We supply toys to a large retail chain that reviews its range and prices with us every year. For next season it wants a radio-controlled sports car, scale 1:14, that changes into a robot and back.

1. Volume: 100,000 a year. Motors, switches, plugs and screws must be common types that a second source can supply.
2. One button changes the form, in 3 s or less each way. It must drive in both forms and hold either with the power off.
3. As a robot it stands 310 mm tall, as printed on the chain's listing, and is no more than 300 mm across the arms. It needs a clear head, chest, arms and legs.
4. As a car it must fit a tray of 370 x 180 x 110 mm, mirrors included.
5. Mass with its pack: 1.2 kg at most.
6. Speed: at least 0.8 m/s on a hard indoor floor. It must turn in both forms.
7. It uses our stock NiMH pack: 4.8 V, 700 mAh, 58 x 51 x 14.5 mm, with a 70 mm lead and keyed plug. The pack is taken out to charge. One charge gives 45 minutes of play.
8. Our 2.4 GHz handset and USB charger are supplied separately.
9. Headlamps, tail lamps and sound.
10. Children of six and up will force it. With the base held, 20 N forward or backward at the top of the standing robot must break nothing.
11. Nothing that moves under power may hurt a finger. EN 71 and EN IEC 62115 apply, so the pack sits behind a door that needs a tool and keeps its screw.
12. The electronics must be reachable for repair with a screwdriver.

The maker is a toy factory with its own moulding, toolmaking, painting, printing and assembly. Its regular suppliers do pressed and turned metal, die casting, wire, springs, rubber, textiles, electronics and packaging.

## Design

**What has to be lifted**

The change of form sets the loads. The simplest idea is to stand the whole car on its tail. At the 1.2 kg limit, with the centre of mass about 170 mm out, that needs 1.2 × 9.81 × 0.17 = 2.0 N m. The tall figure would then stand on a base only as deep as the car is high, and could hardly drive.

I leave the tail on the floor instead. It keeps the pack, motors, board and driven wheels. The front rises: the nose becomes the chest, the doors with the front wheels become the arms, and the roof hangs behind the back. A little under half the mass moves. The chest rides 173 mm from the lift pivot and the rest lies nearer, so I allow 0.55 kg at 0.14 m: 0.76 N m. The drive is rated at 0.9 N m.

**Driving in both forms**

Steered front wheels fail here, because they leave the floor when the robot stands. Two rear wheels with a motor each steer by their difference in speed. A swivelling castor carries the front in both forms. The wheels are 107 mm apart and the castor swivels 112.5 mm ahead of their axles. In car form the front tyres hang 3.8 mm clear of the floor, so they never scrub sideways.

Each 130-size motor drives through three stages of 10 : 28, or 22 : 1. At 4.8 V it runs free at about 10,000 rpm, so a 50 mm tyre turns at about 455 rpm free and 400 rpm loaded. That is 400/60 × π × 0.05 = 1.05 m/s.

**One motor folds everything**

Separate motors for arms and head would need more wires across hinges, more end switches and a way to keep in step. One lift motor turns the back link through 89°, and the rest follows:

- The legs and back link hold the chest nearly level as it sinks. A short knee link leads the shins.
- Crank pins on the thighs move a slider in the chest by 17 mm, and the slider swings the arms.
- The back link presses the head down. A spring lifts it again.

**Arms that stay narrow**

A door on a plain front hinge is 129 mm long and would reach about 193 mm from the middle, or 386 mm across. Two bars of 55 mm on each side carry the door parallel to the car instead. Through 82° they move it 54 mm out and 47 mm forward, which gives 270 mm over the mirrors.

A hairpin spring sits between each crank pin and the slider. It gives from 6 N. The slider acts on a 13 mm lever and the door on a 55 mm one, so a door held alone, against both springs, begins to yield at about 2 × 6 × 13/55 = 2.8 N and takes about 6 N at most, measured square to the bars. The crank throws 0.5 mm past each end of the slider's travel, which presses the doors onto their stops.

**Holding and slipping**

A spur train would run back under the figure's weight, so the first stage is a worm. Its lead angle is atan(0.6/7) = 4.9°, below the usual friction angle of acetal on nylon. The train is 30 × 3 × 3.5 × 4 = 1,260 : 1. The 260-size motor runs free at 10,000 rpm, or 48°/s at the lift. At 38°/s under load the change takes 89/38 = 2.3 s.

A locked worm means that a child's push would break teeth, so a toothed clutch sits before the last stage. It has six ramps of 35° under a 39 to 45 N spring. I expect it to slip at 1.05 N m greased and 1.5 N m dry, which is above the rated load. At 1.5 N m the sector's teeth carry 1.5/0.0192 = 78 N. On the 12-tooth acetal pinion that is about 78/(7.2 × 0.8 × 0.30) = 45 MPa, against about 65 MPa at yield, so its margin is modest. A 3 mm steel pin at 14 mm radius takes the torque into the back link: 107 N, or 15 MPa in shear.

**Materials and tools for 100,000 a year**

Shells, chassis and gearcases are injection-moulded ABS. Body panels are 3 mm thick, limbs and cases mostly 1.8 mm. Drafts are mostly 1°, and about 0.6° on ribs. Only the five outer body panels are painted; other colours are moulded in, which is why trims and knee discs are separate pieces.

The back link, arm and guide bars, slider, knee link, knee yoke, sector and clutch gear are glass-filled nylon, since they are slender or heavily loaded. The other gears are acetal or nylon. The windscreen, rear window and lenses are polycarbonate, glued into recesses. Tyres are moulded rubber, stretched over a bead on the rim. Pins and axles are cold-headed steel, knurled where they are pressed in. They run in plain moulded bores; at these speeds ball bearings would add nothing.

**Bought parts and wiring**

The motors, leaf switches, SS12 slide switch, PH plugs, 3 mm lamps and 28 mm speaker are common types. So are the six gear shafts, which are ISO 2338 pins, and the 45 tapping screws, all 2.6 mm in four lengths. The pack lies in a bay that opens through the floor. Its door has two hooks and a captive M3 screw in a brass insert.

Motor and pack leads are 1.2 mm across, signal leads 0.8 mm. Only the headlamp pairs leave the base. They cross the lift and bonnet hinges along the hinge axes, so they twist instead of bending. A leaf switch near each end of the lift tells the controller to brake the motor and creep to the stop. The controller also reads the lift's current and backs off when something is caught.

**Building and mending it**

The chassis takes the castor from below, then the feet, speaker, wheel drive, board and lift drive from above. The shins follow, the deck closes over their axles, and the thighs are pinned on. The chest is built apart with slider, arm bars, head and back link, then pinned on. Nose, doors, rear body and wheels close it, and the pack goes in last. For repair, the lift is stopped at 60 to 70°, four screws come out from below, and the rear body lifts up and back to show the board.

**Check against the brief**

1. Volume and common types: met. Moulding suits the volume.
2. Change of form: 2.3 s by calculation, leaving 0.7 s for braking and the creep to the stop; to be tested on a low pack. One handset button can start the one motor. It drives in both forms. The worm should hold either one; greased, that is to be tested.
3. Robot: met, 310 mm tall and 270 mm across, with distinct head, chest, arms and legs.
4. Car: met, about 333 x 161 x 95 mm, and at most 102 mm high with the cover of point 11.
5. Mass: met by estimate, 1.03 kg.
6. Speed: 1.05 m/s by calculation; to be tested. Differing wheel speeds steer both forms, but the car's folded parts centre well ahead of the castor; the grip left on the driven wheels must be worked out.
7. Pack: it fits. At about 0.55 A, of which the wheel motors take 0.4 A, 0.7 Ah lasts some 75 minutes; to be tested.
8. Handset: the board carries a 2.4 GHz radio; pairing is to be tested.
9. Lamps and sound: met.
10. Forcing: pushed forward at the top, the clutch gives at 1.5/0.235 = 6.4 N at most. If the push follows it down, the deck's two rests take 20 × 0.235/0.056 = 84 N; their strength is still to be calculated. Pushed backward against the standing stop, I estimate that the deck yields from about 23 N if one stop takes it all. That is a thin margin, to be tested once the deck is stiffened behind its stops.
11. Fingers: missed, for example at the gap between roof and rear body, though the doors are gentle. The gap closes from about 12 mm, and the middle of the roof's edge is only 27 mm from the pivot, so the clutch and the sinking weight together allow (1.5 + 0.76)/0.027 = 84 N there. Only the current back-off can lower that. So before release the rear body needs a cover, curved about the lift axis, that leaves no room for a finger under the roof's edge at any angle; it makes the car 75 + 27 = 102 mm high at most, still inside the tray, provided that the roof's outer corners, now about 46 mm from the pivot, are brought back level with its middle. How the cover clears the back link is still to be checked. By then every other gap that closes under power has to be tried with a finger probe, as it folds and as it rises, then covered or kept wide enough, unless it closes as gently as the doors. The model has none of these changes yet: it lacks the cover, and the roof's outer corners still stand out. The standards are to be tested. The pack door meets its part.
12. Repair: met as drawn if the lift runs. With a dead board it has to be pushed to that angle by hand through the clutch, which is to be tried; whether the rear body still comes out from under the roof with its cover is to be checked.

Some smaller points stay open. The roof passes the rear body by only about 0.6 mm, which moulding tolerances can use up, so that gap must be widened. A thigh may brush a guide bar within the arm's play, and friction can leave a shut door's tail a few millimetres high: the bar needs more bow, and the tail a guide on the deck. The 10 mm castor suits hard floors, not carpet.

design.py (build123d, millimetres) builds the pieces and their assembly, and ends with product, the parts list, where each made piece names the folder of its shop programs. Its other words: bodies: what moves as one, the first standing still; joins: how the copies of a body hold; joints: a tree, each at 0 in the pose drawn; flexible: thin and springy; stops: copies that meet at the end of a range; loops: pins that close a linkage; couples: gears, screws, belts and cables; followers: pushed along until they touch; rolls: how it runs on the floor; springs: their two ends; cables: drawn only; order: each copy with the way it comes from, and how far; show: about six seconds of the product at work; along: threaded on before the wire is fixed; bends: pressed aside as the other moves; yearly: how many are made in a year; spec: the ratings, loads, sizes and flows of such a product; drives: what moves each axis. Part 1 of 4:

FILE: design.py
"""Radio-controlled sports car, 1:14, that stands up as a robot. It faces -y; +x is its left."""

import math
from bisect import bisect
from functools import cache
from itertools import accumulate

from build123d import *

# Outlines are lists of (u, v) or (u, v, corner radius): (x, y) seen along z, (x, z) along y, (y, z) along x.

# Mouldings and fastenings
WALL, THIN = 3, 1.8  # body panels; limbs and cases
DRAFT, RIB_DRAFT = 1.0, 0.6
INLAY, LEDGE, GLUE = 1.3, 1.2, 0.04  # lenses and windows lie flush on a ledge
SCREW, CLEAR, PILOT, BOSS, WELL = 2.6, 2.8, 2.05, 5.4, 5.6  # 2.6 mm tapping screws
PIN, AXLE, SHAFT, LIFT_SHAFT = 2.5, 3, 2, 4
PIN_HEAD = (4.6, 1)
PEG, PEG_L, PEG_POST = 2, 2.4, 4.2  # moulded pegs that locate the halves of a shell or case
GRIP, FILLED_GRIP, PLAY = -0.04, -0.02, 0.15  # added to a pin's size: knurled and pressed in, the same in glass-filled nylon, running

# Axes of the lift linkage (y, z), standing
LIFT, HOOD, NECK = (70.5, 74.5), (58, 247), (48, 247)
ANKLE, KNEE, WAIST = (-3, 38.5), (-13.5, 87.5), (-6, 207)
LINK_LOW, LINK_HIGH = (11.5, 84), (69, 114.8)  # the knee link leads the shins from the back link
LIFT_SWING, ANKLE_SWING, THIGH_SWING, LINK_SWING = 89, 60, 108.3, 120  # folded, the car rides on its castor with the front tyres 3.8 clear
LEG_X, LEG_SEAM = 20.5, -3

# Arms: two bars a side keep each door parallel to the car
ARM, ARM_SWING, LEVER, LEVER_PIN = 55, 82, 13, 3
BAR_ROOT, GUIDE_ROOT = (41.5, 12), (36.5, 47)  # with the door shut, the guide bar's eyes lie beside the hip and the knee, where the thigh is narrow
BAR_Z, GUIDE_Z, BAR_W, BAR_EYE, GUIDE_BOW = (228, 232), (221.6, 225.6), 4, 5.6, 5
ELBOW_Z, GUIDE_LUG_Z = (226, 238.2), 213.6  # the fork that takes the arm bar, and the foot of the guide bar's lug
SLIDER_Z, SLIDER_PINS = (233.3, 235.7), [(24.3, 10), (24.3, 32)]
STROKE = 2 * LEVER * math.sin(math.radians(ARM_SWING / 2))
LEVER_TIP = (BAR_ROOT[0] - LEVER * math.cos(math.radians(ARM_SWING / 2)), BAR_ROOT[1] + STROKE / 2)
CRANK_PIN, OVERTRAVEL = 4, 0.5  # the crank throws this much farther than the slider goes, and so presses the doors open or shut
CRANK, CRANK_AT = [(WAIST[0] + throw, WAIST[1] + throw / math.tan(math.radians(THIGH_SWING / 2))) for throw in (STROKE / 2, STROKE / 2 + OVERTRAVEL)]
ARM_COIL, HAIRPIN_X, HAIRPIN_Z, STOP_Z = dict(wire=1.1, d=7.5, turns=6, pitch=1.15, knee=2.3, leg=25, preload=52), 23.3, 228.7, 222.3
MANDREL = (5.9, 3.4)  # outside and core
SEAT_Y, SEAT_Z, TAIL_SEAT = (20, 23.7), (215, 219.2), (46.13, 150, 227)  # a shut door lies on a ramp of the chest frame and against the deck
SEAT_RELIEF, BRACE_X, BRACE_L = (1.4, 4), (36.4, 38.3), 6.5  # the ramp's heel is cut back for the shield's wing; ribs brace its post and the guide bar's
TAIL_RIB_Z = 219.8  # the door's tail bears on a deep rib, which is beside the deck's ankle block before the door is shut
REACH = (ARM * math.sin(math.radians(ARM_SWING)), ARM * (math.cos(math.radians(ARM_SWING)) - 1))  # of a door, from shut to open

# Wheels
TYRE_D, TYRE_W, RIM_D, SPOKES, SIPES, HUB_END = 50, 20, 37.5, 10, 56, -7
BEAD, TYRE_BORE = (2, 0.5), 36.3  # the tyre is stretched over a bead on the rim
REAR_WHEEL, FRONT_WHEEL = (53.5, 75, TYRE_D / 2), (54.5, 28.5, 210)  # the front one with its door shut
CASTOR_Y, CASTOR_D, CASTOR_W, TRAIL = -37.5, 10, 5, 4.5

# Wheel drive: three stages of 10 : 28
DRIVE_M, DRIVE_PINION, DRIVE_GEAR, SHIFT = 0.5, 10, 28, 0.3
DRIVE_STEP = DRIVE_M * (DRIVE_PINION + DRIVE_GEAR) / 2
DRIVE_Y = [REAR_WHEEL[1] + k * DRIVE_STEP for k in (3, 2, 1, 0)]  # motor, first gear, second gear, axle
DRIVE_Z, MOTOR_X, GEAR_X, GEAR_ROOM, GEAR_W, ROOM_R = REAR_WHEEL[2], 29.2, 31.2, 9.6, 2.6, 0.3
DRIVE_CASE = [(0, 94.1), (MOTOR_X, 94.1), (MOTOR_X, 65.5, 1), (42.8, 65.5, 2), (42.8, 112.9, 2), (0, 112.9)]
DRIVE_DEPTH, DRIVE_SCREWS, DRIVE_PEG = 12, [(24.5, 88.5), (36, 117)], (18.5, 90)
AXLE_START, JOURNAL_END = MOTOR_X - 0.5, REAR_WHEEL[0] + HUB_END - 0.5
MOTOR_130 = dict(d=20.1, flats=15.1, length=25, boss=6.1, out=9)
MOTOR_260 = dict(d=24.2, flats=18.3, length=27, boss=8, out=12)

# Lift drive: worm 1 : 30, then 12 : 36, 12 : 42 with the clutch, and 12 : 48 on the sector
LIFT_M, SECTOR_M, LIFT_PINION, WORM_WHEEL, IDLER, CLUTCH, SECTOR = 0.6, 0.8, 12, 30, 36, 42, 48
WORM_D, WORM_L, WORM_Y, LIFT_MOTOR_Y = 7, 9, 50.7, 46
SECTOR_LEAN, SPLIT_X, CASE_X = 15, -3, 17.5
DRIVE_PIN_R, DRIVE_PIN_ANGLE = 14, 165  # the pin that carries the torque from the sector to the back link
WHEEL_AT, LEAD_HOLE, PLUG_WAY = (55.5, 38.6), (18, 48.9), (5, 6.6)
WORM_Z = WHEEL_AT[1] + (LIFT_M * WORM_WHEEL + WORM_D) / 2
LIFT_CASE = [(13.6, 27.6, 2), (48, 27.6), (54, 20.5, 2), (84.3, 20.5, 3), (85.5, 54), (93, 64), (93.5, 74, 2), (74, 82), (60, 85, 3), (49.5, 85, 3), (46.5, 62.1), (13.6, 62.1, 2)]
CASE_SCREWS, CASE_EARS = [(19.5, 34), (40.3, 31.8), (81.2, 23.7), (81.3, 50.5)], [(31, 36), (62.5, 22)]
CASE_PEGS = [(30, 31), (63, 81.5)]
EAR_X, CLUTCH_X, SPRING_L = 21.8, (2.1, 6), 12
CLUTCH_TEETH, RAMP_DEPTH, RAMP_ANGLE = 6, 0.8, 35
CLUTCH_COIL = dict(wire=1, outer=6.8, active_coils=7, free_length=17.2)  # 39 to 45 N: with the drag of the sliding gear's teeth and bore, the lift slips at 1.05 N m greased and 1.5 dry

# Leaf switches at both ends of the lift: they close after 0.8 mm, 4 degrees before its stops
CAR_SWITCH, ROBOT_SWITCH = (66, 47.6), (LEG_X - 13, 13.05)  # the blade's root: (y, z) on the gearcase; (x, y) on the deck
SWITCH_BLOCK, SWITCH_HOLES, BLADE, BLADE_Y, BUTTON, SWITCH_PRESS = (8.8, 6.6, 4), (-2.15, -6.65), 13, 0.9, 5, 2.2
BLADE_SWING = math.degrees(math.asin(SWITCH_PRESS / BLADE))

# Chassis
FLOOR, PLATFORM_Z, BAY_Z, STEP_Z = 9.5, 18, 27.4, 29.5
FLOOR_PLAN = [(0, -10), (62, -10), (62, 46, 2), (43, 46, 2), (43, 104, 2), (59.5, 104, 2), (54, 124, 10), (46, 135, 6), (0, 135)]
PLATFORM = [(0, -48.5), (20, -48.5, 44), (43.5, -27.5), (43.5, -8.2), (0, -8.2)]
SIDE_BLOCK, BLOCK_SIDE = [(35.5, -28, 1), (53.5, -28, 1.5), (55, -12), (35.5, -12)], [(-32, 0), (-32, 19.5), (-8, 28.5), (-8, 0)]
SIDE_STEP = [(34.6, -17.6, 1), (54, -17.6, 2), (57, -13.5, 1), (61.8, -13.5, 1), (61.8, 10, 1), (34.6, 10, 1)]
SPINE = [(0, -25), (6.1, -25, 1), (6.1, -8.4), (0, -8.4)]
BAY = [(0, -10.1), (36.1, -10.1), (36.1, 9.8), (31.4, 9.8), (31.4, 46.1), (0, 46.1)]  # takes a pack of four AA cells
PACK, PACK_Y, PACK_PLUG, PLUG_Y = (58, 51, 14.5), 18, (22, 7, 5.8), 52.7
TROUGH, TROUGH_Z, ROOF_HOLE = (31.4, 58.5), 20.2, (20.4, 29, 46.6, 53.6)  # the pack's plug lies here on long leads, and is drawn out to be parted
DOOR_SCREW, DOOR_HOOK, INSERT_Z = (0, -14.4), (10, 62.5), 14.3  # a captive M3 screw in a brass insert
TOWERS = [(37.5, 53, 60), (46, 122, 44)]  # for the rear body's screws
SPEAKER_AT, POWER_AT = (-46.5, 27), (47, 27)
ANKLE_BLOCK, ANKLE_TOP, STUB_D, STUB_END = [(35.2, -17.3, 1), (46.3, -17.3, 1.5), (46.3, 14), (35.2, 14)], 47, 5, 41.5
DECK_SCREWS, DECK_END, DECK_TOP = [(40.8, -11.3), (40.8, 4.8)], 26, 65.8
REST_Y = (13.4, 15.6)  # the folded back link lies on two rests
FOOT_PLAN = [(0, -38), (13.3, -38, 7), (13.3, -10.6, 1), (0, -10.6)]
FOOT_SIDE = [(-43, 5), (-40, 19), (-30, 27.3, 14), (-18, 29, 20), (-6, 27.3), (-6, 5)]
CROSS = [(0, -6.5), (2.6, -6.5), (2.9, -2.6), (7, -2.3), (7, 2.3), (2.9, 2.6), (2.6, 6.5), (0, 6.5)]
CROSS_Y, FOOT_SCREW_Y, FOOT_BLEND = -27.5, -16.5, 2.6
BOARD, BOARD_AT, BOARD_SCREW_X = (68, 36, 1.6), (0, 108, 42), 22

# Rear body: rows along the car, each from the middle of the roof down to the sill (x, z)
REAR_ROWS = {
    -20: [(0, 91), (18, 90), (33, 86), (44, 75), (52, 63), (59, 59), (63.3, 52), (64.3, 35), (65, 6)],
    23: [(0, 92.5), (18, 91.5), (33, 88), (44, 77.5), (51, 64), (58, 62), (63, 55), (64.5, 36), (65.3, 6)],
    50: [(0, 91.5), (17, 90.5), (31, 85), (42, 75), (49.5, 64), (57, 64.5), (63.3, 56.5), (65, 37), (65.8, 6)],
    80: [(0, 85.5), (16, 84.5), (28, 79), (39, 70.5), (47, 64), (57, 68), (63.5, 58), (65.3, 38), (66, 6)],
    105: [(0, 76), (15, 75), (26, 71.5), (36, 67), (45, 64), (55, 65), (61.5, 56), (63.2, 37), (64, 6)],
    128: [(0, 66), (14, 65.7), (24, 65), (33, 64), (41, 63.3), (49, 62), (54.5, 54), (56, 36), (57, 6)],
    146: [(0, 65), (12, 64.8), (20, 64), (27, 63), (34, 62), (41, 60), (46, 52), (47.5, 35), (48.5, 6)]}
REAR_SIDE = [(-14, 13), (-13.5, 29), (3, 42), (11.5, 55), (13, 63.5), (26.3, 64.5), (27.3, 100), (150, 100), (150, 13)]
SILL, SILL_LIP = [(-20, 0), (60, 0), (60, 41.5), (-20, 43)], [(-20, 0), (44, 0), (40, 16.3), (-20, 17.5)]
TAIL_Y, TAIL_LEAN, ARCH_R = 139, 2, 28
ROOF_NOTCH = [(0, 15), (32, 15), (32, 51.5, 4), (26.5, 51.5), (26.5, 66, 1), (17.2, 66, 1), (17.2, 51.5), (0, 51.5)]
QUARTER_LIGHT = [(36.5, 31, 1), (48.5, 31, 1), (47.3, 52, 8), (44.5, 80, 1), (36.8, 64, 10)]
LIGHT_BAR = [(35, 61), (50, 49.5), (50, 51.5), (35, 63)]
REAR_WINDOW = [(0, 70), (25, 70, 4), (19, 110, 5), (0, 110)]
TAIL_LAMP, TAIL_LAMP_AT = [(-11, -4.5, 3), (11, -4.5, 3), (11, 4.5, 3), (-11, 4.5, 3)], (28, 52)

# Cabin and bonnet, standing: rows up the back, each from the middle outward (x, y)
CABIN_ROWS = {
    92: [(0, 86.5), (15, 86), (30, 83.5), (42, 76), (49.5, 65), (54, 53)],
    130: [(0, 88.5), (15, 88), (30, 85.5), (42, 78), (50, 65.5), (54.5, 53)],
    170: [(0, 89), (15, 88.4), (30, 86), (42, 79), (51, 66), (56, 53)],
    200: [(0, 86), (15, 85.4), (30, 83), (43, 75.5), (52, 65), (57, 53)],
    225: [(0, 76.5), (15, 75.8), (30, 73.3), (43, 68.5), (52, 62), (57, 53)],
    243: [(0, 67.5), (14, 67), (28, 65.8), (40, 63.5), (49, 60.5), (56, 53)],
    256: [(0, 64.3), (13, 64), (26, 63.2), (38, 61.8), (48, 59.5), (55, 53)],
    275: [(0, 61.3), (12, 61), (24, 60), (36, 58.5), (47, 55.5), (54, 49)],
    295: [(0, 57.3), (12, 57), (24, 56), (36, 54.3), (46, 51), (53, 45)],
    316: [(0, 52.3), (12, 52), (24, 51), (36, 49.5), (46, 47), (52, 42)]}
BONNET = [(44, 249.5), (30, 262.5, 14), (13.3, 310, 7), (0, 310)]
CABIN = [(0, 96.5), (31, 96.5, 4), (31.4, 119.5), (60, 119.5), (60, 222), (48, 246), *BONNET]
SILL_Y, BONNET_GAP = 60.5, 0.9
WINDSCREEN = [(0, 198), (33, 200, 5), (42, 226, 4), (24, 239, 20), (0, 240)]
SIDE_WINDOW = [(39, 128, 2), (49.5, 128, 1), (51.5, 200, 8), (48.5, 222, 1), (39, 192, 10)]
CABIN_SCREWS, BONNET_PEGS = [(23.4, 152), (23.4, 188)], [(9.5, 285), (17.5, 260)]

# Back link
PLATE_Y, PANEL_Y = 73, 71.8
LINK_PATH = [(PLATE_Y, 105), (PLATE_Y, 203), (60.8, 240), (57.6, 252), (56.1, 264), (51.9, 296)]
LINK_PLAN = [(0, 110), (29.8, 110, 2), (29.8, 203), (19.6, 236), (19.6, 251), (24, 254), (13.5, 293.5, 7), (0, 293.5)]
GOOSE_X, HUB_R, CHEEK_X, CHEEK_Z = (18, 22), 5.5, (27.4, 29.8), 93
LINK_PANEL, PANEL_RIBS = [(17, 120), (29.7, 120), (29.7, 154), (23.4, 166), (17, 154)], range(126, 147, 5)
LOOM_X, LOOM_CLIPS, CHEST_LOOM_X, LOOM_HOLE = 16.5, (143, 196), 32, (44.3, 2.6)
GOOSENECK = [(75, 127), (72.6, 127), (70.5, 122), (64, 111, 12), (47, 99, 16), (47, 77, 12), (64, 70, 6), (70.5, 70), (70.5, 80.1), (56, 83, 5), (56, 95, 7), (75, 106, 10)]

# Legs: rows (z, x0, x1, front y, back y, fullness)
SHIN_ROWS = [(33, -12, 12, -12, 6, 2.8), (37, -12.7, 12.7, -13, 7.3, 2.8), (42, -13.2, 13.2, -13.6, 8, 2.8), (56, -13.8, 13.8, -14, 9, 3),
             (73, -14.4, 14.4, -14, 9.4, 3), (77, -14, 14, -13.6, 9, 3), (82, -12.4, 12.4, -12.6, 8, 3)]
SHIN_TRIM = [(0, 62.5), (2.5, 62.5), (3.6, 57), (3.2, 53), (5.2, 52), (6.2, 41.5), (12, 41.5), (12, 46.5), (8.8, 47), (6.3, 59), (7.2, 60), (7, 65), (5.3, 67), (5.8, 71.7), (0, 71.7)]
SHIN_SEAMS, TRIM_RIBS, SEAM = (37.2, 40.2, 73.2), (66.6, 68.4, 70.2), (0.7, 0.35)  # heights; a seam's width and depth
SHIN_PEGS, THIGH_PEG = [(5.5, 40), (-5.5, 62)], (LEG_X, 112)
SHIN_SCREWS, TONGUE = [(0, 48), (0, 73)], [(-5.6, 83), (-5.6, 76.5, 3), (5.6, 76.5, 3), (5.6, 83)]
KNEE_BLOCK, KNEE_Z, KNEE_R, KNUCKLE_W = [(7.2, KNEE[0]), (32.6, KNEE[0]), (32.6, 7.8, 2), (7.2, 7.8)], (82.2, 92), 4.3, 9
THIGH_ROWS = [(93, 10.5, 32, -14.5, 4, 2.6), (97.5, 8, 35.5, -17, 6.5, 2.8), (105, 6.8, 36.8, -17.7, 8, 3), (117, 5.3, 36, -17, 6.5, 3),
              (134, 3.2, 35.5, -15.5, 1.5, 3), (145, 3.6, 35, -14.6, 1, 3), (153, 6, 30, -13, 1, 3)]
THIGH_SCREWS, KNEE_DISC, KNEE_SEAM = [102.3, 121], 13.2, 103.5
THIGH_PLATE = [(31.3, 146), (26, 139), (20.5, 119.5), (31, 119), (33, 105.5), (40, 104.8), (40, 146)]
BELLY_ROWS = [(126, -30, 30, -17, 9, 3), (141, -32, 32, -19, 9, 3), (152, -32.5, 32.5, -20.2, 9, 3), (168, -32.5, 32.5, -21.8, 9, 3),
              (181, -33.5, 33.5, -24.5, 9, 2.8), (192, -35, 35, -26.3, 9, 2.7), (205, -36.2, 36.2, -27, 9, 2.7)]
BELLY = [(0, 130), (12, 131), (26, 137.5), (40, 150), (40, 202.4), (0, 202.4)]
SHIELD = [(0, 131.6), (10.5, 138.5), (12.3, 135), (12.8, 130.8), (14.3, 130.8), (15, 134), (17, 133.6), (18, 135.6), (20, 135.2), (21, 137.2), (23.3, 136.8), (27, 152, 10),
          (28, 171), (35, 176), (38.3, 185), (35.4, 186.5), (38.3, 202.2), (27.3, 202.2), (25, 188), (27, 180, 8), (21, 168.5), (21.5, 183, 12), (14, 196, 3), (8.3, 193, 3), (8.7, 184, 1.5), (3, 187, 4), (0, 191.6)]
SHIELD_KEEL = [(0, 140.6), (8.8, 146), (10, 162), (13, 176), (0, 183)]
KEEL_RIDGE = [(140, -22.5), (160, -24.6)]  # (z, y) of the crease down its middle
SHIELD_VEE = [(10.8, 143), (21, 151), (25.5, 169.5), (22, 168), (11.5, 158)]
SHIELD_VENT = [(12.5, 139.5), (23, 143), (24.3, 150.5)]
SHIELD_T, RIVET_AT, BADGE_AT, BADGE_LEAN, RING_D, BADGE_D = 1.7, (11, 181), (-24.8, 168.3), 10, 21, 12.6
WAIST_EAR, EAR_SPAN = [(-11, 196), (-11, 210.5, 4), (4.8, 220, 3.8), (9.2, 211.6, 3.8), (-3, 203), (-3, 196)], (32, 36)

# Nose: stations from the middle round to the wing's end, each from the hem up and inward (x, y, z)
NOSE_STATIONS = [
    [(0, -33.6, 197), (0, -33.1, 214), (0, -32.6, 228), (0, -30.6, 235), (0, -24, 238.6), (0, -14, 241), (0, 0, 243.2)],
    [(16, -32.6, 197), (16, -32.1, 214), (15.8, -31.5, 228), (15.4, -29.5, 235), (13, -23, 238.6), (9.5, -13.3, 241), (5, 0.6, 243.2)],
    [(32, -28.3, 197), (31.8, -27.8, 214), (31.3, -26.9, 228), (30.2, -24.6, 235), (26, -18.5, 238.8), (19, -9.5, 241.6), (9, 3, 243.6)],
    [(47, -20.3, 197), (46.7, -19.9, 214), (46, -18.8, 228), (44.2, -16.3, 235.5), (39, -10.5, 240.8), (28, -2, 243), (11.5, 7, 244.2)],
    [(58, -10, 197), (57.6, -9.7, 214), (56.8, -8.7, 229), (54.8, -6.5, 238.5), (48.5, -1.5, 244.3), (34, 6.5, 244.6), (13.5, 13, 245)],
    [(63.8, 4, 197), (63.4, 4.1, 214), (62.7, 4.5, 231), (60.5, 6, 242), (53, 9.5, 247.8), (37.5, 16, 246.4), (15.5, 20, 246)],
    [(65.4, 28, 197), (65, 28, 214), (64.4, 28, 234), (62.3, 28, 246.8), (54.5, 29, 251), (40, 31, 248.6), (19, 32, 248)],
    [(65, 62, 197), (64.6, 62, 214), (64.2, 62, 236), (62.4, 62, 249.5), (55, 62, 252.8), (43, 62, 250.5), (28, 62, 250.8)]]
NOSE_HEM, NOSE_END, CHIN = 203, 57, [(0, 195), (33, 195), (28.7, 206.5), (0, 206.5)]
NOSE_ARCH = [(-2, 195), (-0.5, 233.5, 5), (18, 240.5, 20), (35, 242, 20), (47, 237, 1), (64, 245), (66, 195)]
GRILLE = [(0, 209.4), (10.6, 209.4, 1), (15, 219.3, 2), (27, 223.5, 3), (30, 232.5, 1.5), (0, 232.5)]
MESH, MESH_PITCH = (2.2, 1), (3.2, 2)  # ribs of 1 mm
HEADLAMP, LAMP_AT = [(32, 232.4, 0.5), (33.5, 228, 1), (45, 228.3, 12), (53, 231.5, 8), (56.5, 237.3, 0.4), (46, 235, 12)], (45, -7.2, 232)
LAMP_WINDOW = [(40, 230, 1), (48.5, 230, 1), (48.5, 232.8, 1), (40, 232.8, 1)]
INTAKE = [(29.5, 200), (59.5, 200), (59.5, 229), (50, 225.5, 10), (34.5, 221.5, 4)]
WING_SEAM = [(35, -22.5), (47, -11), (54, 5), (54.8, 60)]
FRAME_Z, FRAME_PLAN = (236, 238), [(0, -10), (40, -10), (40, -5.5), (48, -3), (55, 7, 2), (47.5, 16), (47.5, 55, 2), (25, 57.3), (0, 57.3)]
FRAME_WINDOW, NOSE_SCREWS = [(0, -6.3), (14, -6.3, 4), (20.4, 12), (20.4, 54.4, 2), (0, 54.4)], [(50.5, 6.8), (37.5, 39.5)]

# Head: rows (z, x0, x1, front y, back y, fullness)
HEAD_SEAM, HEAD_SCREW, NECK_Y, NECK_D, NECK_Z = 31, 265, 29, 16, (242, 257)
HEAD_ROWS = [(245, -7, 7, 15.2, 36, 1.8), (252, -11.5, 11.5, 12.9, 39, 1.8), (259, -15, 15, 11.2, 41.3, 1.9), (266, -16.2, 16.2, 12, 42.6, 2.2),
             (273, -16.4, 16.4, 12.2, 43, 2.4), (292, -16, 16, 11.8, 42.6, 2.3)]
CROWN, JAW = 14, [(5, 244), (15.8, 246.3), (20, 252), (27, 255), (HEAD_SEAM, 255.4), (50, 256), (50, 300), (5, 300)]
VISOR = [(0, 269.6), (2, 269.2), (4.6, 266.5, 1), (8.1, 266.9), (10.8, 269.2), (10.8, 274.2, 1), (6.5, 275.5), (0, 276.1)]
GOGGLES = [(0, 264.4), (5, 264.2), (8.6, 265), (13, 268.3), (19, 268.8), (19, 277), (11.7, 277.4), (6.7, 278), (0, 278.4)]
BRIM = [(0, 281.4), (3.5, 281, 6), (7, 279.6, 6), (13, 278.9), (11.5, 282.5), (6, 284.4, 6), (0, 284.8)]
CREST = [(0, 285.4), (4.5, 285.4), (6.5, 296), (0, 296)]
MOUTH, CHEEK = [(0, 248.3), (1.1, 248.3), (2.2, 253.4), (5.3, 257.3), (0, 261)], [(3.4, 251.8), (11.5, 256.4), (14.2, 260.4), (13.4, 261), (5.6, 255.7)]
GILL, NOSTRIL = [(8.1, 258.6), (15.2, 263), (14.6, 266.8), (12.2, 266.6), (7.6, 261.2)], [(3, 263.3), (5.4, 261.5), (6.2, 263.4)]
EAR_AT, EAR_D = (18.3, 272), 15
HEAD_PEG = (7, 281)
COIL, COIL_X = dict(wire=0.5, d=4, turns=12.25, pitch=0.55, legs=(14.5, 8), preload=115), 3.7  # lifts the head

# Doors, shut: columns along the car, rows up the door (x)
DOOR_COLUMNS = [38, 60, 85, 110, 135, 175]
DOOR_ROWS = {194: [64.8, 64.8, 64.8, 64.8, 64.8, 64.8], 204: [64.5, 64, 63.5, 63.5, 63.8, 64], 211: [64.4, 63.6, 61.5, 60.3, 60.5, 61],
             217: [64.3, 64, 62.8, 61.3, 61, 61.5], 222: [64.2, 64.1, 64, 63.9, 63.8, 63.6], 234: [63.8, 63.6, 63.3, 63.1, 62.9, 62.6],
             244: [62.3, 61.8, 61, 60.4, 60.2, 60.2], 254: [58, 57.3, 56, 55.5, 55.5, 55.5]}
DOOR = [(55, 198), (144, 198), (144, 210), (138, 212), (156.8, 223, 4), (170, 239, 10), (171.3, 249), (62, 249), (59, 241), (42.5, 233.5), (51, 227, 14), (57.5, 213, 22)]
DOOR_SCREWS, MIRROR_AT = [(76, 204.5), (85, 209.5)], (82, 245)
CARRIER_X, HUB_PLATE = (39, 44.6), [(16.5, 196.5, 5), (51, 196.5), (56.6, 201), (57.2, 210), (55.6, 221.2), (16.5, 221.2, 3)]
HUB_PAD = [(46, 201.5, 1.5), (55.8, 201.5, 1), (55.8, 215, 1), (46, 215, 1.5)]
CARRIER_END = GUIDE_ROOT[1] + ARM + 5
CARRIER_PLATE, ARCH_D = [(50, 199), (CARRIER_END, 199, 3), (CARRIER_END, 235.4, 3), (42, 235.4)], 53.2
CARRIER_RIB, CARRIER_RIB_Z = (1.2, 4), (213.6, 220.2)  # thickness and height; they carry the guide bar's lug to the door's screws
MIRROR = (72, 252.8), (17, 9), -0.08  # its middle, size and lean
MIRROR_Y = (97, 88)

# Sockets on the board (x, y from its middle)
SOCKETS = {"pack": (21.5, -14), "lift motor": (-5.5, -14), "left motor": (5, 14), "right motor": (-5, 14), "car switch": (13.5, -14), "robot switch": (-13.5, -14), "speaker": (-21.5, -14),
           "left headlamp": (29.5, -14), "right headlamp": (-29.5, -14), "left tail lamp": (29.5, 7.5), "right tail lamp": (-29.5, 7.5)}
SOCKET_H, SOCKET_PITCH = 8, 2


# ---------------------------------------------------------------- features

def spot(axis, u, v, h):
    return Vector(*{"x": (h, u, v), "y": (u, h, v), "z": (u, v, h)}[axis])


def whole(half):
    """A symmetric outline from its right half, which begins and ends on the middle."""
    points = half + [(-p[0], *p[1:]) for p in half[-2:0:-1]]
    return [p for k, p in enumerate(points) if p[0] or p[1] != points[k - 1][1]]


def pair(points):
    return [(side * p[0], *p[1:]) for p in points for side in (1, -1)]


def shifted(points, du, dv=0):
    return [(p[0] + du, p[1] + dv, *p[2:]) for p in points]


def rect(u0, u1, v0, v1, r=0):
    return [(u0, v0, r), (u1, v0, r), (u1, v1, r), (u0, v1, r)]


def polar(centre, r, angle):
    return (centre[0] + r * math.cos(math.radians(angle)), centre[1] + r * math.sin(math.radians(angle)))


def corners(points):
    """Each corner with the directions in and out, its turn, and its radius."""
    flat = [complex(*p[:2]) for p in points]
    for k, p in enumerate(flat):
        a, b = p - flat[k - 1], flat[(k + 1) % len(flat)] - p
        yield p, a / abs(a), b / abs(b), math.atan2((b / a).imag, (b / a).real), (*points[k], 0)[2]


def inset(points, d):
    """The outline moved inward by d."""
    sense = math.copysign(1, sum(c[3] for c in corners(points)))
    moved = [(p + sense * d * 1j * (a + b) / (1 + math.cos(turn)), r and max(r - d * math.copysign(1, turn * sense), 0.3)) for p, a, b, turn, r in corners(points)]
    return [(p.real, p.imag, r) for p, r in moved]


def outline(axis, points, h):
    at, runs = lambda p: spot(axis, p.real, p.imag, h), []
    for p, a, b, turn, r in corners(points):
        t = r * math.tan(abs(turn) / 2)
        runs.append((p - a * t, p + (b - a) / abs(b - a) * r * (1 / math.cos(turn / 2) - 1) if t > 1e-6 else None, p + b * t))
    edges = []
    for (start, middle, end), after in zip(runs, runs[1:] + runs[:1]):
        if middle is not None:
            edges.append(Edge.make_three_point_arc(at(start), at(middle), at(end)))
        edges.append(Edge.make_line(at(end), at(after[0])))
    return Wire(edges)


def taper(axis, *levels):
    """A solid with straight sides between outlines, given as (points, height)."""
    return Solid.make_loft([outline(axis, points, h) for points, h in levels], ruled=True)


def slab(axis, points, h0, h1, draft=DRAFT, less=0.0):
    """The outline at h0, drawn to h1 with draft."""
    if not draft:
        return Solid.extrude(Face(outline(axis, inset(points, less), h0)), spot(axis, 0, 0, h1 - h0))
    return taper(axis, (inset(points, less), h0), (inset(points, less + abs(h1 - h0) * math.tan(math.radians(draft))), h1))


def parted(axis, points, h0, parting, h1, draft=DRAFT):
    """The outline at the parting, with draft to both sides."""
    return taper(axis, *[(inset(points, abs(h - parting) * math.tan(math.radians(draft))), h) for h in (h0, parting, h1)])


def cut_out(axis, points, h0, h1, less=0.0):
    return slab(axis, points, h0, h1, 0, less)


def post(axis, at, d, h0, h1, draft=RIB_DRAFT):
    """A boss or hole, d across at h0; negative draft widens it toward h1."""
    plane, far = Plane(spot(axis, *at, h0), z_dir=spot(axis, 0, 0, h1 - h0)), d / 2 - abs(h1 - h0) * math.tan(math.radians(draft))
    return Solid.make_cone(d / 2, far, abs(h1 - h0), plane) if draft else Solid.make_cylinder(d / 2, abs(h1 - h0), plane)


def bore(axis, at, d, h0, h1):
    return post(axis, at, d, h0, h1, 0)


def boss(axis, at, face, root):
    return post(axis, at, BOSS, face, root, -RIB_DRAFT)


def pilot(axis, at, face, floor):
    return post(axis, at, PILOT, face, floor, 0.55)


def well(axis, at, seat, out, wall=0.0):
    """The sunk seat of a screw's head; with wall, the tube round it."""
    return post(axis, at, WELL + 2 * wall, seat - math.copysign(THIN if wall > 1 else wall, out - seat), out, -RIB_DRAFT)


def peg(axis, at, seam, way):
    """A locating peg with a lead-in, which stands that way (1 or -1) from the seam."""
    return bore(axis, at, PEG, seam - way * 0.5, seam + way * (PEG_L - 0.6)) + post(axis, at, PEG, seam + way * (PEG_L - 0.6), seam + way * PEG_L, 30)


def peg_hole(axis, at, seam, way):
    return bore(axis, at, PEG + 0.06, seam, seam + way * (PEG_L + 0.5))


def peg_post(axis, at, seam, root):
    return post(axis, at, PEG_POST, seam, root, -RIB_DRAFT)


def lead_in(axis, at, d, mouth, way):
    """The chamfer of a bore that runs that way from its mouth."""
    return post(axis, at, d + 0.8, mouth, mouth + way * 0.5, 45)


def crowned(shape, r):
    """The shape with its top edges rounded."""
    return shape.fillet(r, shape.faces().sort_by(Axis.Z)[-1].edges())


def slot(a, b, width):
    """The outline of a bar or slot with round ends about a and b."""
    p, q = complex(*a), complex(*b)
    u = (q - p) / abs(q - p) * width / 2
    return [(c.real, c.imag, width / 2 - 0.02) for c in (p - u - 1j * u, q + u - 1j * u, q + u + 1j * u, p - u + 1j * u)]


def both(*shapes):
    return [s for shape in shapes for s in (shape, shape.mirror(Plane.YZ))]


def turned(points):
    """A solid of revolution about z from an outline (r, z)."""
    return Solid.revolve(Face(outline("y", points, 0)), 360, Axis.Z)


def other_side(part):
    with BuildPart() as mirrored:
        add(part.mirror(Plane.YZ))
    return mirrored.part


# ---------------------------------------------------------------- sculpted skins

def eased(rows, steps, places):
    """Values on smooth curves that pass through the rows and never overshoot them."""
    rates = [[(v - u) / h for u, v in zip(a, b)] for a, b, h in zip(rows, rows[1:], steps)]
    slopes = [rates[0], *([2 * p * q / (p + q) if p * q > 0 else 0 for p, q in zip(a, b)] for a, b in zip(rates, rates[1:])), rates[-1]]
    knots, out = [0, *accumulate(steps)], []
    for s in places:
        k = min(bisect(knots, s), len(steps)) - 1
        t, h = (s - knots[k]) / steps[k], steps[k]
        out.append([(1 + 2 * t) * (1 - t) ** 2 * a + t * (1 - t) ** 2 * h * p + t * t * (3 - 2 * t) * b + t * t * (t - 1) * h * q
                    for a, b, p, q in zip(rows[k], rows[k + 1], slopes[k], slopes[k + 1])])
    return out


def refined(net):
    """The net with three rows for each of its own, and rows and columns exchanged."""
    steps = [sum(map(math.dist, a, b)) ** 0.5 for a, b in zip(net, net[1:])]
    places = [s + h * k / 3 for s, h in zip([0, *accumulate(steps)], steps) for k in range(3)] + [sum(steps)]
    return [eased(column, steps, places) for column in zip(*net)]


def across(row):
    return [(-x, y, z) for x, y, z in row[:0:-1]] + list(row)


PANELS = {  # each panel's net of points and the way that it faces
    "rear": ([across([(x, y, z) for x, z in row]) for y, row in REAR_ROWS.items()], (0, 0, 1)),
    "cabin": ([across([(x, y, z) for x, y in row]) for z, row in CABIN_ROWS.items()], (0, 1, 0)),
    "nose": ([across(ring) for ring in zip(*NOSE_STATIONS)], (0, 0, 1)),
    "door": ([[(x, y, z) for x, y in zip(row, DOOR_COLUMNS)] for z, row in DOOR_ROWS.items()], (1, 0, 0))}


@cache
def panel(name, depth=0.0):
    """All that lies behind a body panel's face, from that depth on."""
    net, way = PANELS[name]
    grid = [[Vector(*p) for p in row] for row in refined(refined(net))]
    near = lambda i, j: grid[min(max(i, 0), len(grid) - 1)][min(max(j, 0), len(grid[0]) - 1)]
    normal = lambda i, j: (near(i + 1, j) - near(i - 1, j)).cross(near(i, j + 1) - near(i, j - 1)).normalized()
    inward = -depth * math.copysign(1, normal(len(grid) - 3, len(grid[0]) // 2).dot(Vector(way)))
    curves = [Edge.make_spline([p + normal(i, j) * inward for j, p in enumerate(row)], parameters=list(range(len(row)))) for i, row in enumerate(grid)]
    return Solid.extrude(Shell.make_loft([Wire([c]) for c in curves]).face(), Vector(way) * -150)


def section(z, x0, x1, front, back, n, seam):
    """A limb's outline at height z: widest on its seam, with draft to front and back; n is 2 for an ellipse, more for a fuller one."""
    x, half, edges = (x0 + x1) / 2, (x1 - x0) / 2, []
    for deep in (front - seam, back - seam):
        lean, turns = min(0.04 * abs(deep), 0.5 * half), [k * math.pi / 200 for k in range(201)]
        rise = [math.sin(t) ** (2 / n) if 0 < k < 200 else 0 for k, t in enumerate(turns)]
        fine = [Vector(x + (half - lean * r) * math.copysign(abs(math.cos(t)) ** (2 / n), math.cos(t)), seam + deep * r, z) for t, r in zip(turns, rise)]
        run = [0, *accumulate((b - a).length for a, b in zip(fine, fine[1:]))]
        marks = [(bisect(run, s := run[-1] * k / 12) - 1, s) for k in range(1, 12)]
        points = [fine[0], *(fine[i] + (fine[i + 1] - fine[i]) * ((s - run[i]) / (run[i + 1] - run[i])) for i, s in marks), fine[-1]]
        ways = [Vector(-lean, way * deep, 0).normalized() * (run[-1] / 12) for way in (1, -1)]
        edges.append(Edge.make_spline(points, ways, parameters=list(range(13)), scale=False))
    return edges


LIMBS = {"shin": (SHIN_ROWS, LEG_SEAM, 0), "thigh": (THIGH_ROWS, LEG_SEAM, 0), "hamstring": (THIGH_ROWS[:5], LEG_SEAM, 0),
         "belly": (BELLY_ROWS, LEG_SEAM, 0), "head": (HEAD_ROWS, HEAD_SEAM, CROWN)}


@cache
def limb(name, side, depth=0.0, ends=(0, 0)):
    """The front (-1) or back (1) half of a limb, from that depth under its skin; ends shortens it below and above."""
    rows, seam, crown = LIMBS[name]
    rows = [[z, x0 + depth, x1 - depth, front + depth, back - depth, n] for z, x0, x1, front, back, n in rows]
    rows[0][0] += ends[0]
    rows[-1][0] -= depth if crown else ends[1]
    if crown:
        z, x0, x1, front, back, n = rows.pop()
        rows += [[z - (crown - depth) * (1 - math.sqrt(1 - f * f)), x0 * f, x1 * f, seam + (front - seam) * f, seam + (back - seam) * f, n] for f in (1, 0.97, 0.9, 0.8, 0.65, 0.5, 0.3, 0.12)]
    steps = [math.hypot(b[0] - a[0], max(abs(v - u) for u, v in zip(a[1:5], b[1:5]))) for a, b in zip(rows, rows[1:])]
    wires, count, past = [], 24 if crown else 14, seam - side * min(max(depth, 0), 0.5)
    for row in eased(rows, steps, [sum(steps) * k / (count - 1) for k in range(count)]):
        arch = section(*row, past)[side > 0]
        wires.append(Wire([arch, Edge.make_line(arch @ 1, arch @ 0)]))
    for k, way in ((0, 1), (-1, -1))[:1 if crown else 2]:  # the ends have draft too
        wires[k] = wires[k].rotate(Axis((0, seam, rows[k][0]), (1, 0, 0)), side * way * DRAFT)
    return Solid.make_loft(wires)


def layer(skin, top, bottom, shape):
    """What lies within the shape between two depths of a skin."""
    return (skin(top) & shape) - skin(bottom)


# ---------------------------------------------------------------- gears

def teeth(module, count, h0, h1, shift=0.0, only=None, backlash=0.14):
    """Involute teeth of 20 degrees about z, the first on +x; only: that many either side of it, as a sector."""
    pitch, rad = module * count / 2, math.radians(20)
    base, tip, root = pitch * math.cos(rad), pitch + module * (1 + min(shift, 0.2)), pitch - module * (1.25 - shift)
    roll = lambda r: math.tan(a := math.acos(min(base / r, 1))) - a
    half = lambda r: (math.pi / 2 + 2 * shift * math.tan(rad) - backlash / 2) / count + roll(pitch) - roll(r)
    foot = root + module / 4  # the root is rounded from here down
    low, step, edges = max(base, foot), 2 * math.pi / count, []
    at = lambda r, a: Vector(r * math.cos(a), r * math.sin(a), h0)
    places = range(count) if only is None else range(-only, only + 1)
    for a in (k * step for k in places):
        for s in (-1, 1):
            edges.append(Edge.make_three_point_arc(*[at(r, a + s * half(r)) for r in (low, (low + tip) / 2, tip)]))
            if foot < base:
                edges.append(Edge.make_line(at(foot, a + s * half(low)), at(low, a + s * half(low))))
        edges.append(Edge.make_line(at(tip, a - half(tip)), at(tip, a + half(tip))))
        if only is None or a < (only - 0.5) * step:
            edges.append(Edge.make_three_point_arc(at(foot, a + half(low)), at(root, a + step / 2), at(foot, a + step - half(low))))
    if only is not None:
        edges += [Edge.make_line(at(foot, s * (only * step + half(low))), at(0, 0)) for s in (-1, 1)]
    return Solid.extrude(Face(Wire(edges)), (0, 0, h1 - h0))


def meshed(centre, phase, count, other, other_count):
    """The angle of a tooth of the other gear when it is in mesh."""
    line = math.degrees(math.atan2(other[1] - centre[1], other[0] - centre[0]))
    return line + 180 + 180 / other_count - (phase - line) * count / other_count


def meeting(a, ra, b, rb):
    """The point at ra from a and rb from b, on the right of a to b."""
    d = math.dist(a, b)
    return polar(a, ra, math.degrees(math.atan2(b[1] - a[1], b[0] - a[0]) - math.acos((ra * ra + d * d - rb * rb) / (2 * ra * d))))


CLUTCH_AT = polar(LIFT, SECTOR_M * (SECTOR + LIFT_PINION) / 2, -90 - SECTOR_LEAN)
IDLER_AT = meeting(WHEEL_AT, LIFT_M * (LIFT_PINION + IDLER) / 2, CLUTCH_AT, LIFT_M * (LIFT_PINION + CLUTCH) / 2)
DRIVE_PIN_AT = polar(LIFT, DRIVE_PIN_R, DRIVE_PIN_ANGLE)
SECTOR_PHASE = -90 - SECTOR_LEAN - LIFT_SWING / 2
CLUTCH_PHASE = meshed(LIFT, SECTOR_PHASE, SECTOR, CLUTCH_AT, LIFT_PINION)
IDLER_PHASE = meshed(CLUTCH_AT, CLUTCH_PHASE, CLUTCH, IDLER_AT, LIFT_PINION)
WHEEL_PHASE = meshed(IDLER_AT, IDLER_PHASE, IDLER, WHEEL_AT, LIFT_PINION)
WORM_PHASE = 76
DRIVE_PHASES = list(accumulate(range(3), lambda phase, _: meshed((0, 0), phase, DRIVE_PINION, (-1, 0), DRIVE_GEAR), initial=0))


# ---------------------------------------------------------------- base

def rear_skin(depth):
    return panel("rear", depth) & slab("z", rect(-80, 80, -40, TAIL_Y), 0, 110, TAIL_LEAN, depth)


def rear_arch():
    y, z = REAR_WHEEL[1:]
    return cut_out("x", [(y - ARCH_R - 1, 0), (y - ARCH_R + 0.5, z + ARCH_R, ARCH_R - 1), (y + ARCH_R - 0.5, z + ARCH_R, ARCH_R - 1), (y + ARCH_R + 1, 0)], -75, 75)


def tail_lamp_place(side):
    return Pos(side * TAIL_LAMP_AT[0], TAIL_Y - TAIL_LAMP_AT[1] * math.tan(math.radians(TAIL_LEAN)), TAIL_LAMP_AT[1]) * Rot(-90, 0, 0)


def make_rear_body():
    skin = lambda depth: panel("rear", depth)
    with BuildPart() as body:
        add([rear_skin(0), rear_skin(-0.6) & cut_out("x", SILL, -75, 75), rear_skin(-1.1) & cut_out("x", SILL_LIP, -75, 75)])
        add(cut_out("x", REAR_SIDE, -75, 75), mode=Mode.INTERSECT)
        add(rear_skin(WALL), mode=Mode.SUBTRACT)
        add([boss("z", (x, y), z, 95) & skin(WALL / 2) for x, y, z in pair(TOWERS)])
        add([pilot("z", (x, y), z, 95) & skin(WALL + 0.2) for x, y, z in pair(TOWERS)], mode=Mode.SUBTRACT)
        add([rear_arch(), cut_out("z", whole(ROOF_NOTCH), 70, 100)], mode=Mode.SUBTRACT)
        add([light - skin(0.8) for light in both(*(slab("z", QUARTER_LIGHT, 95, 55) - cut_out("z", LIGHT_BAR, 50, 100)).solids())], mode=Mode.SUBTRACT)
        add([cut_out("z", whole(REAR_WINDOW), 60, 95) - skin(INLAY), cut_out("z", whole(REAR_WINDOW), 60, 95, LEDGE)], mode=Mode.SUBTRACT)
        for side in (1, -1):
            add([tail_lamp_place(side) * s for s in (cut_out("z", TAIL_LAMP, -INLAY, 2), cut_out("z", TAIL_LAMP, -4, 2, LEDGE))], mode=Mode.SUBTRACT)
    return body.part


def make_rear_window():
    with BuildPart() as window:
        add(layer(lambda depth: panel("rear", depth), 0, INLAY - GLUE, cut_out("z", whole(REAR_WINDOW), 60, 95, 0.1)))
    return window.part


def make_tail_lens():
    with BuildPart() as lens:
        add(slab("z", TAIL_LAMP, GLUE - INLAY, 0.3, less=0.1))
    return lens.part


def chassis_humps(depth):
    """The raised parts of the chassis, which are hollow from below: their outside (depth 0), or their room within the walls (depth 1)."""
    low = FLOOR - (1 if depth else 0)
    hump = lambda plan, top, wall=THIN + 0.2: slab("z", plan, low, top - wall * depth, RIB_DRAFT, wall * depth)
    blended = lambda shape, r: shape if depth else crowned(shape, r)
    front = [blended(hump(whole(PLATFORM), PLATFORM_Z), 2), blended(hump(whole(SPINE), 25.5, 1.6), 1.2),
             *both(hump(SIDE_BLOCK, STEP_Z) & cut_out("x", BLOCK_SIDE, 30, 60, 2 * depth), hump(SIDE_STEP, STEP_Z))]
    crosses = both(hump(shifted(whole(CROSS), LEG_X, CROSS_Y), 31, 1.4) & cut_out("x", shifted(FOOT_SIDE, 0, -0.1), 0, 40, 1.6 * depth))
    cap = blended(post("z", (0, CASTOR_Y), 15 - 4 * depth, low, 23.5 - 2 * depth, 2), 2)
    towers = [post("z", (x, y), WELL + 1.2 + 2.8 * (1 - depth), low, z - THIN * depth) for x, y, z in pair(TOWERS)]
    return [*front, *crosses, cap, hump(whole(BAY), BAY_Z, 1.7), hump(rect(-TROUGH[0], TROUGH[0], 36, TROUGH[1]), TROUGH_Z, 1.7), *towers]

def make_chassis():
    top, (_, axle_y, axle_z), lamp = FLOOR + WALL, REAR_WHEEL, TAIL_LAMP_PLACES[0].position
    bosses = [(p, DRIVE_Z - 2, top) for p in pair(DRIVE_SCREWS)] + [((s * EAR_X, y), z, BAY_Z if y < BAY[-1][1] else top) for y, z in CASE_EARS for s in (1, -1)]
    with BuildPart() as chassis:
        add(slab("z", whole(FLOOR_PLAN), FLOOR, 17))
        add(slab("z", whole(FLOOR_PLAN), 17.1, top, less=THIN), mode=Mode.SUBTRACT)
        add(slab("z", rect(-43.3, 43.3, 63.5, 114), 17.1, top), mode=Mode.SUBTRACT)  # room for the wheel drive
        add([post("z", SPEAKER_AT, 30.8, top - 1, top + 3.5), *both(post("z", (15, BOARD_AT[1] + 15.5), 4.2, top - 1, BOARD_AT[2]))])
        add(slab("z", shifted(rect(-5.3, 5.3, -8.2, 8.2, 1), *POWER_AT), top - 1, top + 6))
        add(chassis_humps(0))
        add(chassis_humps(1), mode=Mode.SUBTRACT)
        add([boss("z", p, z, root - 0.5) for p, z, root in bosses])
        add([slab("z", rect(-4.9, 4.9, DOOR_SCREW[1] - 4, -9), 24.5, FLOOR, RIB_DRAFT), post("z", (0, CASTOR_Y), 6.2, PLATFORM_Z - 2.2, 22, -DRAFT)])
        add(both(slab("z", rect(38.9, 41.3, ANKLE[0] - 4.4, ANKLE[0] + 4.4), STEP_Z - 0.5, ANKLE[1], RIB_DRAFT)))  # lower halves of the ankle bearings
        add(both(slab("z", rect(CASE_X + 0.6, AXLE_START - PLAY - 0.02, axle_y - 1.8, axle_y + 1.8), axle_z + 2.5, top - 1, -RIB_DRAFT)))  # take the axles' thrust when the wheels are pressed on
        add(slab("z", rect(-20, 20, axle_y - 1.5, axle_y + 1.5), top - 1, 20))
        add(both(slab("z", rect(lamp.X - 3.2, lamp.X + 3.2, lamp.Y + 1.05, lamp.Y + 3.2), lamp.Z + 1.5, top - 1, -0.55)))  # posts of the 3 mm tail lamps
        add([bore("x", ANKLE, STUB_D + PLAY, -45, 45), *both(cut_out("y", slot((lamp.X, lamp.Z), (lamp.X, lamp.Z + 8), 3 + PLAY), lamp.Y, lamp.Y + 5))], mode=Mode.SUBTRACT)
        add([pilot("z", p, z, root) for p, z, root in bosses], mode=Mode.SUBTRACT)
        add([slab("z", slot(DOOR_SCREW, (0, DOOR_SCREW[1] - 4), 5.2), FLOOR, INSERT_Z), bore("z", DOOR_SCREW, 4, INSERT_Z, INSERT_Z + 5), post("z", DOOR_SCREW, 3.6, INSERT_Z, 23)], mode=Mode.SUBTRACT)  # the screw's tip slides out with the door
        add(bore("z", (0, CASTOR_Y), PIN + GRIP, FLOOR, 21.5), mode=Mode.SUBTRACT)
        add([bore("z", p[:2], CLEAR, FLOOR, 70) for p in pair([*TOWERS, *DECK_SCREWS, (LEG_X, FOOT_SCREW_Y)])], mode=Mode.SUBTRACT)
        add([post("z", SPEAKER_AT, 28 + PLAY, top, 18, -RIB_DRAFT), bore("z", SPEAKER_AT, 24, top - 0.8, top + 1)], mode=Mode.SUBTRACT)
        add([bore("z", polar(SPEAKER_AT, r, 360 * k / n), 2.8, FLOOR, top) for r, n in ((0, 1), (4.8, 6), (9.5, 12)) for k in range(n)], mode=Mode.SUBTRACT)
        add([slab("z", shifted(rect(-3.55, 3.55, -6.45, 6.45), *POWER_AT), top, top + 7, -RIB_DRAFT), cut_out("z", shifted(rect(-2, 2, -4.5, 4.5), *POWER_AT), FLOOR, top)], mode=Mode.SUBTRACT)
        add(both(cut_out("z", rect(DOOR_HOOK[0] - 4.2, DOOR_HOOK[0] + 4.2, DOOR_HOOK[1] - 3, DOOR_HOOK[1] + 1.7), FLOOR, top)), mode=Mode.SUBTRACT)
        add(cut_out("z", rect(*ROOF_HOLE, 1), TROUGH_Z - 3, TROUGH_Z + 1), mode=Mode.SUBTRACT)
    return chassis.part


def deck_forms(depth):
    """The deck's outside, or its room from that depth on; it is open below and behind."""
    low, end = STEP_Z - (1 if depth else 0), DECK_END + 8
    form = lambda plan, top, wall=depth: slab("z", plan, low, top - wall, less=wall)
    wing = taper("z", (inset([(35, 5), (52, 1), (61, 6), (61, end), (35, end)], depth), low), (inset([(35.6, 11.5), (50, 10.5), (57.8, 14), (57.8, end), (35.6, end)], depth), 57.5 - depth))
    levels = [(rect(29.2, 49, 11.5, end), low), (rect(30.3, 47.5, 12.1, end), 61), (rect(30.5, 44.6, 12.4, end), 72), (rect(30.8, 36.6, 12.8, end), 82 - depth)]
    pillar = taper("z", *[(inset(plan, depth), z) for plan, z in levels])
    block = form(ANKLE_BLOCK, ANKLE_TOP + 1, depth * 0.8) & cut_out("x", [(-18, 20), (-17.2, ANKLE_TOP, 3.5), (20, ANKLE_TOP), (20, 20)], 30, 50, depth * 0.8)
    return [form(rect(-23, 23, 10.4, end), DECK_TOP), form(rect(-40, 40, 12.8, end), 62), *both(wing, pillar, block)]


def deck_limit():
    return cut_out("x", [(-30, 0), (DECK_END + 1.5, 0), (DECK_END - 1.5, 100), (-30, 100)], -70, 70)


def make_deck():
    y, z = ANKLE
    r, rest = (STUB_D + PLAY) / 2, LIFT[1] + PANEL_Y - LIFT[0] + (LIFT[0] - REST_Y[1]) * math.cos(math.radians(LIFT_SWING))
    with BuildPart() as deck:
        add(deck_forms(0))
        add(deck_forms(2), mode=Mode.SUBTRACT)
        add(deck_limit(), mode=Mode.INTERSECT)
        add([boss("z", p, STEP_Z, ANKLE_TOP - 1) for p in pair(DECK_SCREWS)])
        add(both(*[slab("z", rect(x - 4.6, x + 4.6, y - 2.2, y + 2.2), ANKLE_TOP - 1, STEP_Z + 0.2, RIB_DRAFT) for x, y in DECK_SCREWS]))  # tie the bosses to the walls
        add(both(slab("z", rect(LEG_X - 1.3, LEG_X + 1.3, 9.05, 12), STEP_Z, DECK_TOP - 0.2, RIB_DRAFT)))  # stop the shins when it stands
        add(both(taper("z", (rect(21.2, 31.5, REST_Y[0] - 0.3, REST_Y[1] + 0.5), 61), (rect(27, 31.3, REST_Y[0] + 0.3, REST_Y[1]), rest))))  # the rests' feet also brace the step beside the shins' stops
        add([bore("z", (ROBOT_SWITCH[0] + x, ROBOT_SWITCH[1]), PEG - PLAY, DECK_TOP - 1, DECK_TOP + 3) for x in SWITCH_HOLES])
        add([pilot("z", p, STEP_Z, ANKLE_TOP - 2) for p in pair(DECK_SCREWS)], mode=Mode.SUBTRACT)
        add(both(cut_out("x", [(y - r - 0.2, STEP_Z - 1), (y - r, z + r, r - 0.1), (y + r, z + r, r - 0.1), (y + r + 0.2, STEP_Z - 1)], 34, 37.5)), mode=Mode.SUBTRACT)  # upper halves of the ankle bearings
        add(cut_out("z", rect(-20.3, -15.5, 20.5, DECK_END + 2, 1), DECK_TOP - 2, DECK_TOP), mode=Mode.SUBTRACT)  # way for the switch's leads
    return deck.part


def foot_form(depth):
    return slab("z", whole(FOOT_PLAN), PLATFORM_Z - (1 if depth else 0), 32, 3, depth) & cut_out("x", FOOT_SIDE, -15, 15, depth)


def make_foot():
    instep = cut_out("x", shifted(FOOT_SIDE, 0, 0.02), -FOOT_PLAN[1][0] - 0.1, FOOT_PLAN[1][0] + 0.1)
    with BuildPart() as foot:
        add(foot_form(0))
        add(instep.fillet(FOOT_BLEND, [edge for face in instep.faces().filter_by(Axis.X) for edge in face.edges()]), mode=Mode.INTERSECT)
        add(foot_form(THIN), mode=Mode.SUBTRACT)
        add(boss("z", (0, FOOT_SCREW_Y), PLATFORM_Z, 27.6))
        add(pilot("z", (0, FOOT_SCREW_Y), PLATFORM_Z, 26.8), mode=Mode.SUBTRACT)
        add(cut_out("z", shifted(whole(CROSS), 0, CROSS_Y), PLATFORM_Z, 32, -0.1), mode=Mode.SUBTRACT)  # sits over the chassis' cross
    return foot.part


def make_battery_door():
    x, y = DOOR_HOOK
    with BuildPart() as door:
        add(slab("z", whole([(0, -19.5), (5, -19.5, 2), (5, -11), (36, -11, 2), (36, 11), (32, 11), (32, y + 1.5, 2), (0, y + 1.5)]), FLOOR, FLOOR - THIN))
        add(both(cut_out("x", [(y, FLOOR - 0.5), (y + 1.5, FLOOR - 0.5), (y + 1.6, FLOOR + WALL + 0.1), (y + 4, FLOOR + WALL + 0.1), (y + 4, FLOOR + WALL + 1.5), (y + 0.1, FLOOR + WALL + 1.5)], x - 4, x + 4)))
        add(both(slab("z", rect(9, 10.4, -4, 40), FLOOR - 0.5, BAY_Z - 1.8 - PACK[2])))  # the pack lies on these
        add(bore("z", DOOR_SCREW, 3, 0, 12), mode=Mode.SUBTRACT)  # tapped M3: the screw's waist turns freely in it, and its threaded tip keeps it captive
    return door.part


def make_castor_fork():
    top, z = PLATFORM_Z - 2.3, CASTOR_D / 2
    with BuildPart() as fork:
        add(post("z", (0, 0), 11, top - 2.2, top))
        add(both(parted("z", rect(CASTOR_W / 2 + 0.2, CASTOR_W / 2 + 2.4, -9, 4), 0, z, top, RIB_DRAFT)
                 & cut_out("x", [(1, top), (-4, top), (-TRAIL - 2.9, z + 1.5), (-TRAIL - 2.9, z - 2.8, 2.6), (-TRAIL + 2.7, z - 2.8, 2.6), (1, top - 4)], 0, 8)))
        add([bore("z", (0, 0), PIN + PLAY, 10, 20), bore("x", (-TRAIL, z), PIN + GRIP, -6, 6)], mode=Mode.SUBTRACT)
    return fork.part


def make_castor_wheel():
    with BuildPart() as wheel:
        add(turned([((PIN + PLAY) / 2, -CASTOR_W / 2), (CASTOR_D / 2 - 0.2, -CASTOR_W / 2, 1), (CASTOR_D / 2, 0), (CASTOR_D / 2 - 0.2, CASTOR_W / 2, 1), ((PIN + PLAY) / 2, CASTOR_W / 2)]))
    return wheel.part


def make_rim():
    r, face, (wide, high) = RIM_D / 2, TYRE_W / 2 - 0.7, BEAD
    bead = [(r + 0.1, wide / 2), (r + high, wide / 2 - 0.5), (r + high + 0.1, 0), (r + high, 0.5 - wide / 2), (r + 0.1, -wide / 2)]
    with BuildPart() as rim:
        add(turned([(0, face - 0.9), (2, face - 1.1), (2.2, face - 0.7), (3.2, face - 0.7), (3.6, face - 1.8), (r - 1.6, face - 0.5), (r - 1.3, face), (r, face), *bead, (r, -face), (r - 1.8, -face),
                    (r - 2, face - 2.9), (3.5, face - 4.2), (3.3, HUB_END), (0, HUB_END)]))
        gaps = [[polar((0, 0), 5.2, 0), polar((0, 0), 10, -8), polar((0, 0), r - 2.4, -7), polar((0, 0), r - 2.4, 7), polar((0, 0), 10, 8)],
                [polar((0, 0), 10.5, 18), polar((0, 0), r - 2.4, 14.5), polar((0, 0), r - 2.4, 21.5)]]
        with PolarLocations(0, SPOKES):  # forked spokes
            add([cut_out("z", gap, 4, face + 1) for gap in gaps], mode=Mode.SUBTRACT)
        add([bore("z", (0, 0), AXLE + GRIP, HUB_END, 0.6), post("z", (0, 0), AXLE - 0.3, 0, face - 2.8), lead_in("z", (0, 0), AXLE, HUB_END, 1)], mode=Mode.SUBTRACT)
    return rim.part


def make_tyre():
    r, w, seat, (wide, high) = TYRE_D / 2, TYRE_W / 2, TYRE_BORE / 2, BEAD
    groove = [(seat, wide / 2 - 0.1), (seat + high, wide / 2 - 0.7), (seat + high, 0.7 - wide / 2), (seat, 0.1 - wide / 2)]
    with BuildPart() as tyre:
        add(turned([(seat, -w + 0.8), (r - 3, -w), (r, -w + 0.3, 2.4), (r, w - 0.3, 2.4), (r - 3, w), (seat, w - 0.8), *groove]))
        add([turned(rect(r - 0.5, r + 1, z - 0.45, z + 0.45)) for z in (-3.6, 0, 3.6)], mode=Mode.SUBTRACT)
        with PolarLocations(r, SIPES):  # straight sipes
            add([cut_out("x", [(-0.35, s * 4.6), (0.35, s * 4.6), (0.45, s * w), (-0.45, s * w)], -0.5, 1) for s in (1, -1)], mode=Mode.SUBTRACT)
    return tyre.part


# ---------------------------------------------------------------- back link and cabin

def cabin_skin(depth):
    return panel("cabin", depth)


def below_sill():
    return cut_out("x", rect(0, SILL_Y, 80, 246), -70, 70)


def make_cabin():
    with BuildPart() as cabin:
        add(layer(cabin_skin, 0, WALL, cut_out("y", whole(CABIN), 45, 100)))
        add(below_sill(), mode=Mode.SUBTRACT)
        add([boss("y", p, PLATE_Y + 2, 95) & cabin_skin(WALL / 2) for p in pair(CABIN_SCREWS)])
        add([bore("y", p, 2.6, link_y(p[1]) + 0.4, 70) & cabin_skin(WALL / 2) for p in pair(BONNET_PEGS)])
        add([pilot("y", p, PLATE_Y + 2, 95) & cabin_skin(WALL + 0.2) for p in pair(CABIN_SCREWS)], mode=Mode.SUBTRACT)
        add([cut_out("y", whole(WINDSCREEN), 55, 100) - cabin_skin(INLAY), cut_out("y", whole(WINDSCREEN), 55, 100, LEDGE)], mode=Mode.SUBTRACT)
        add([window - cabin_skin(0.7) for window in both(slab("y", SIDE_WINDOW, 88, 55))], mode=Mode.SUBTRACT)
    return cabin.part
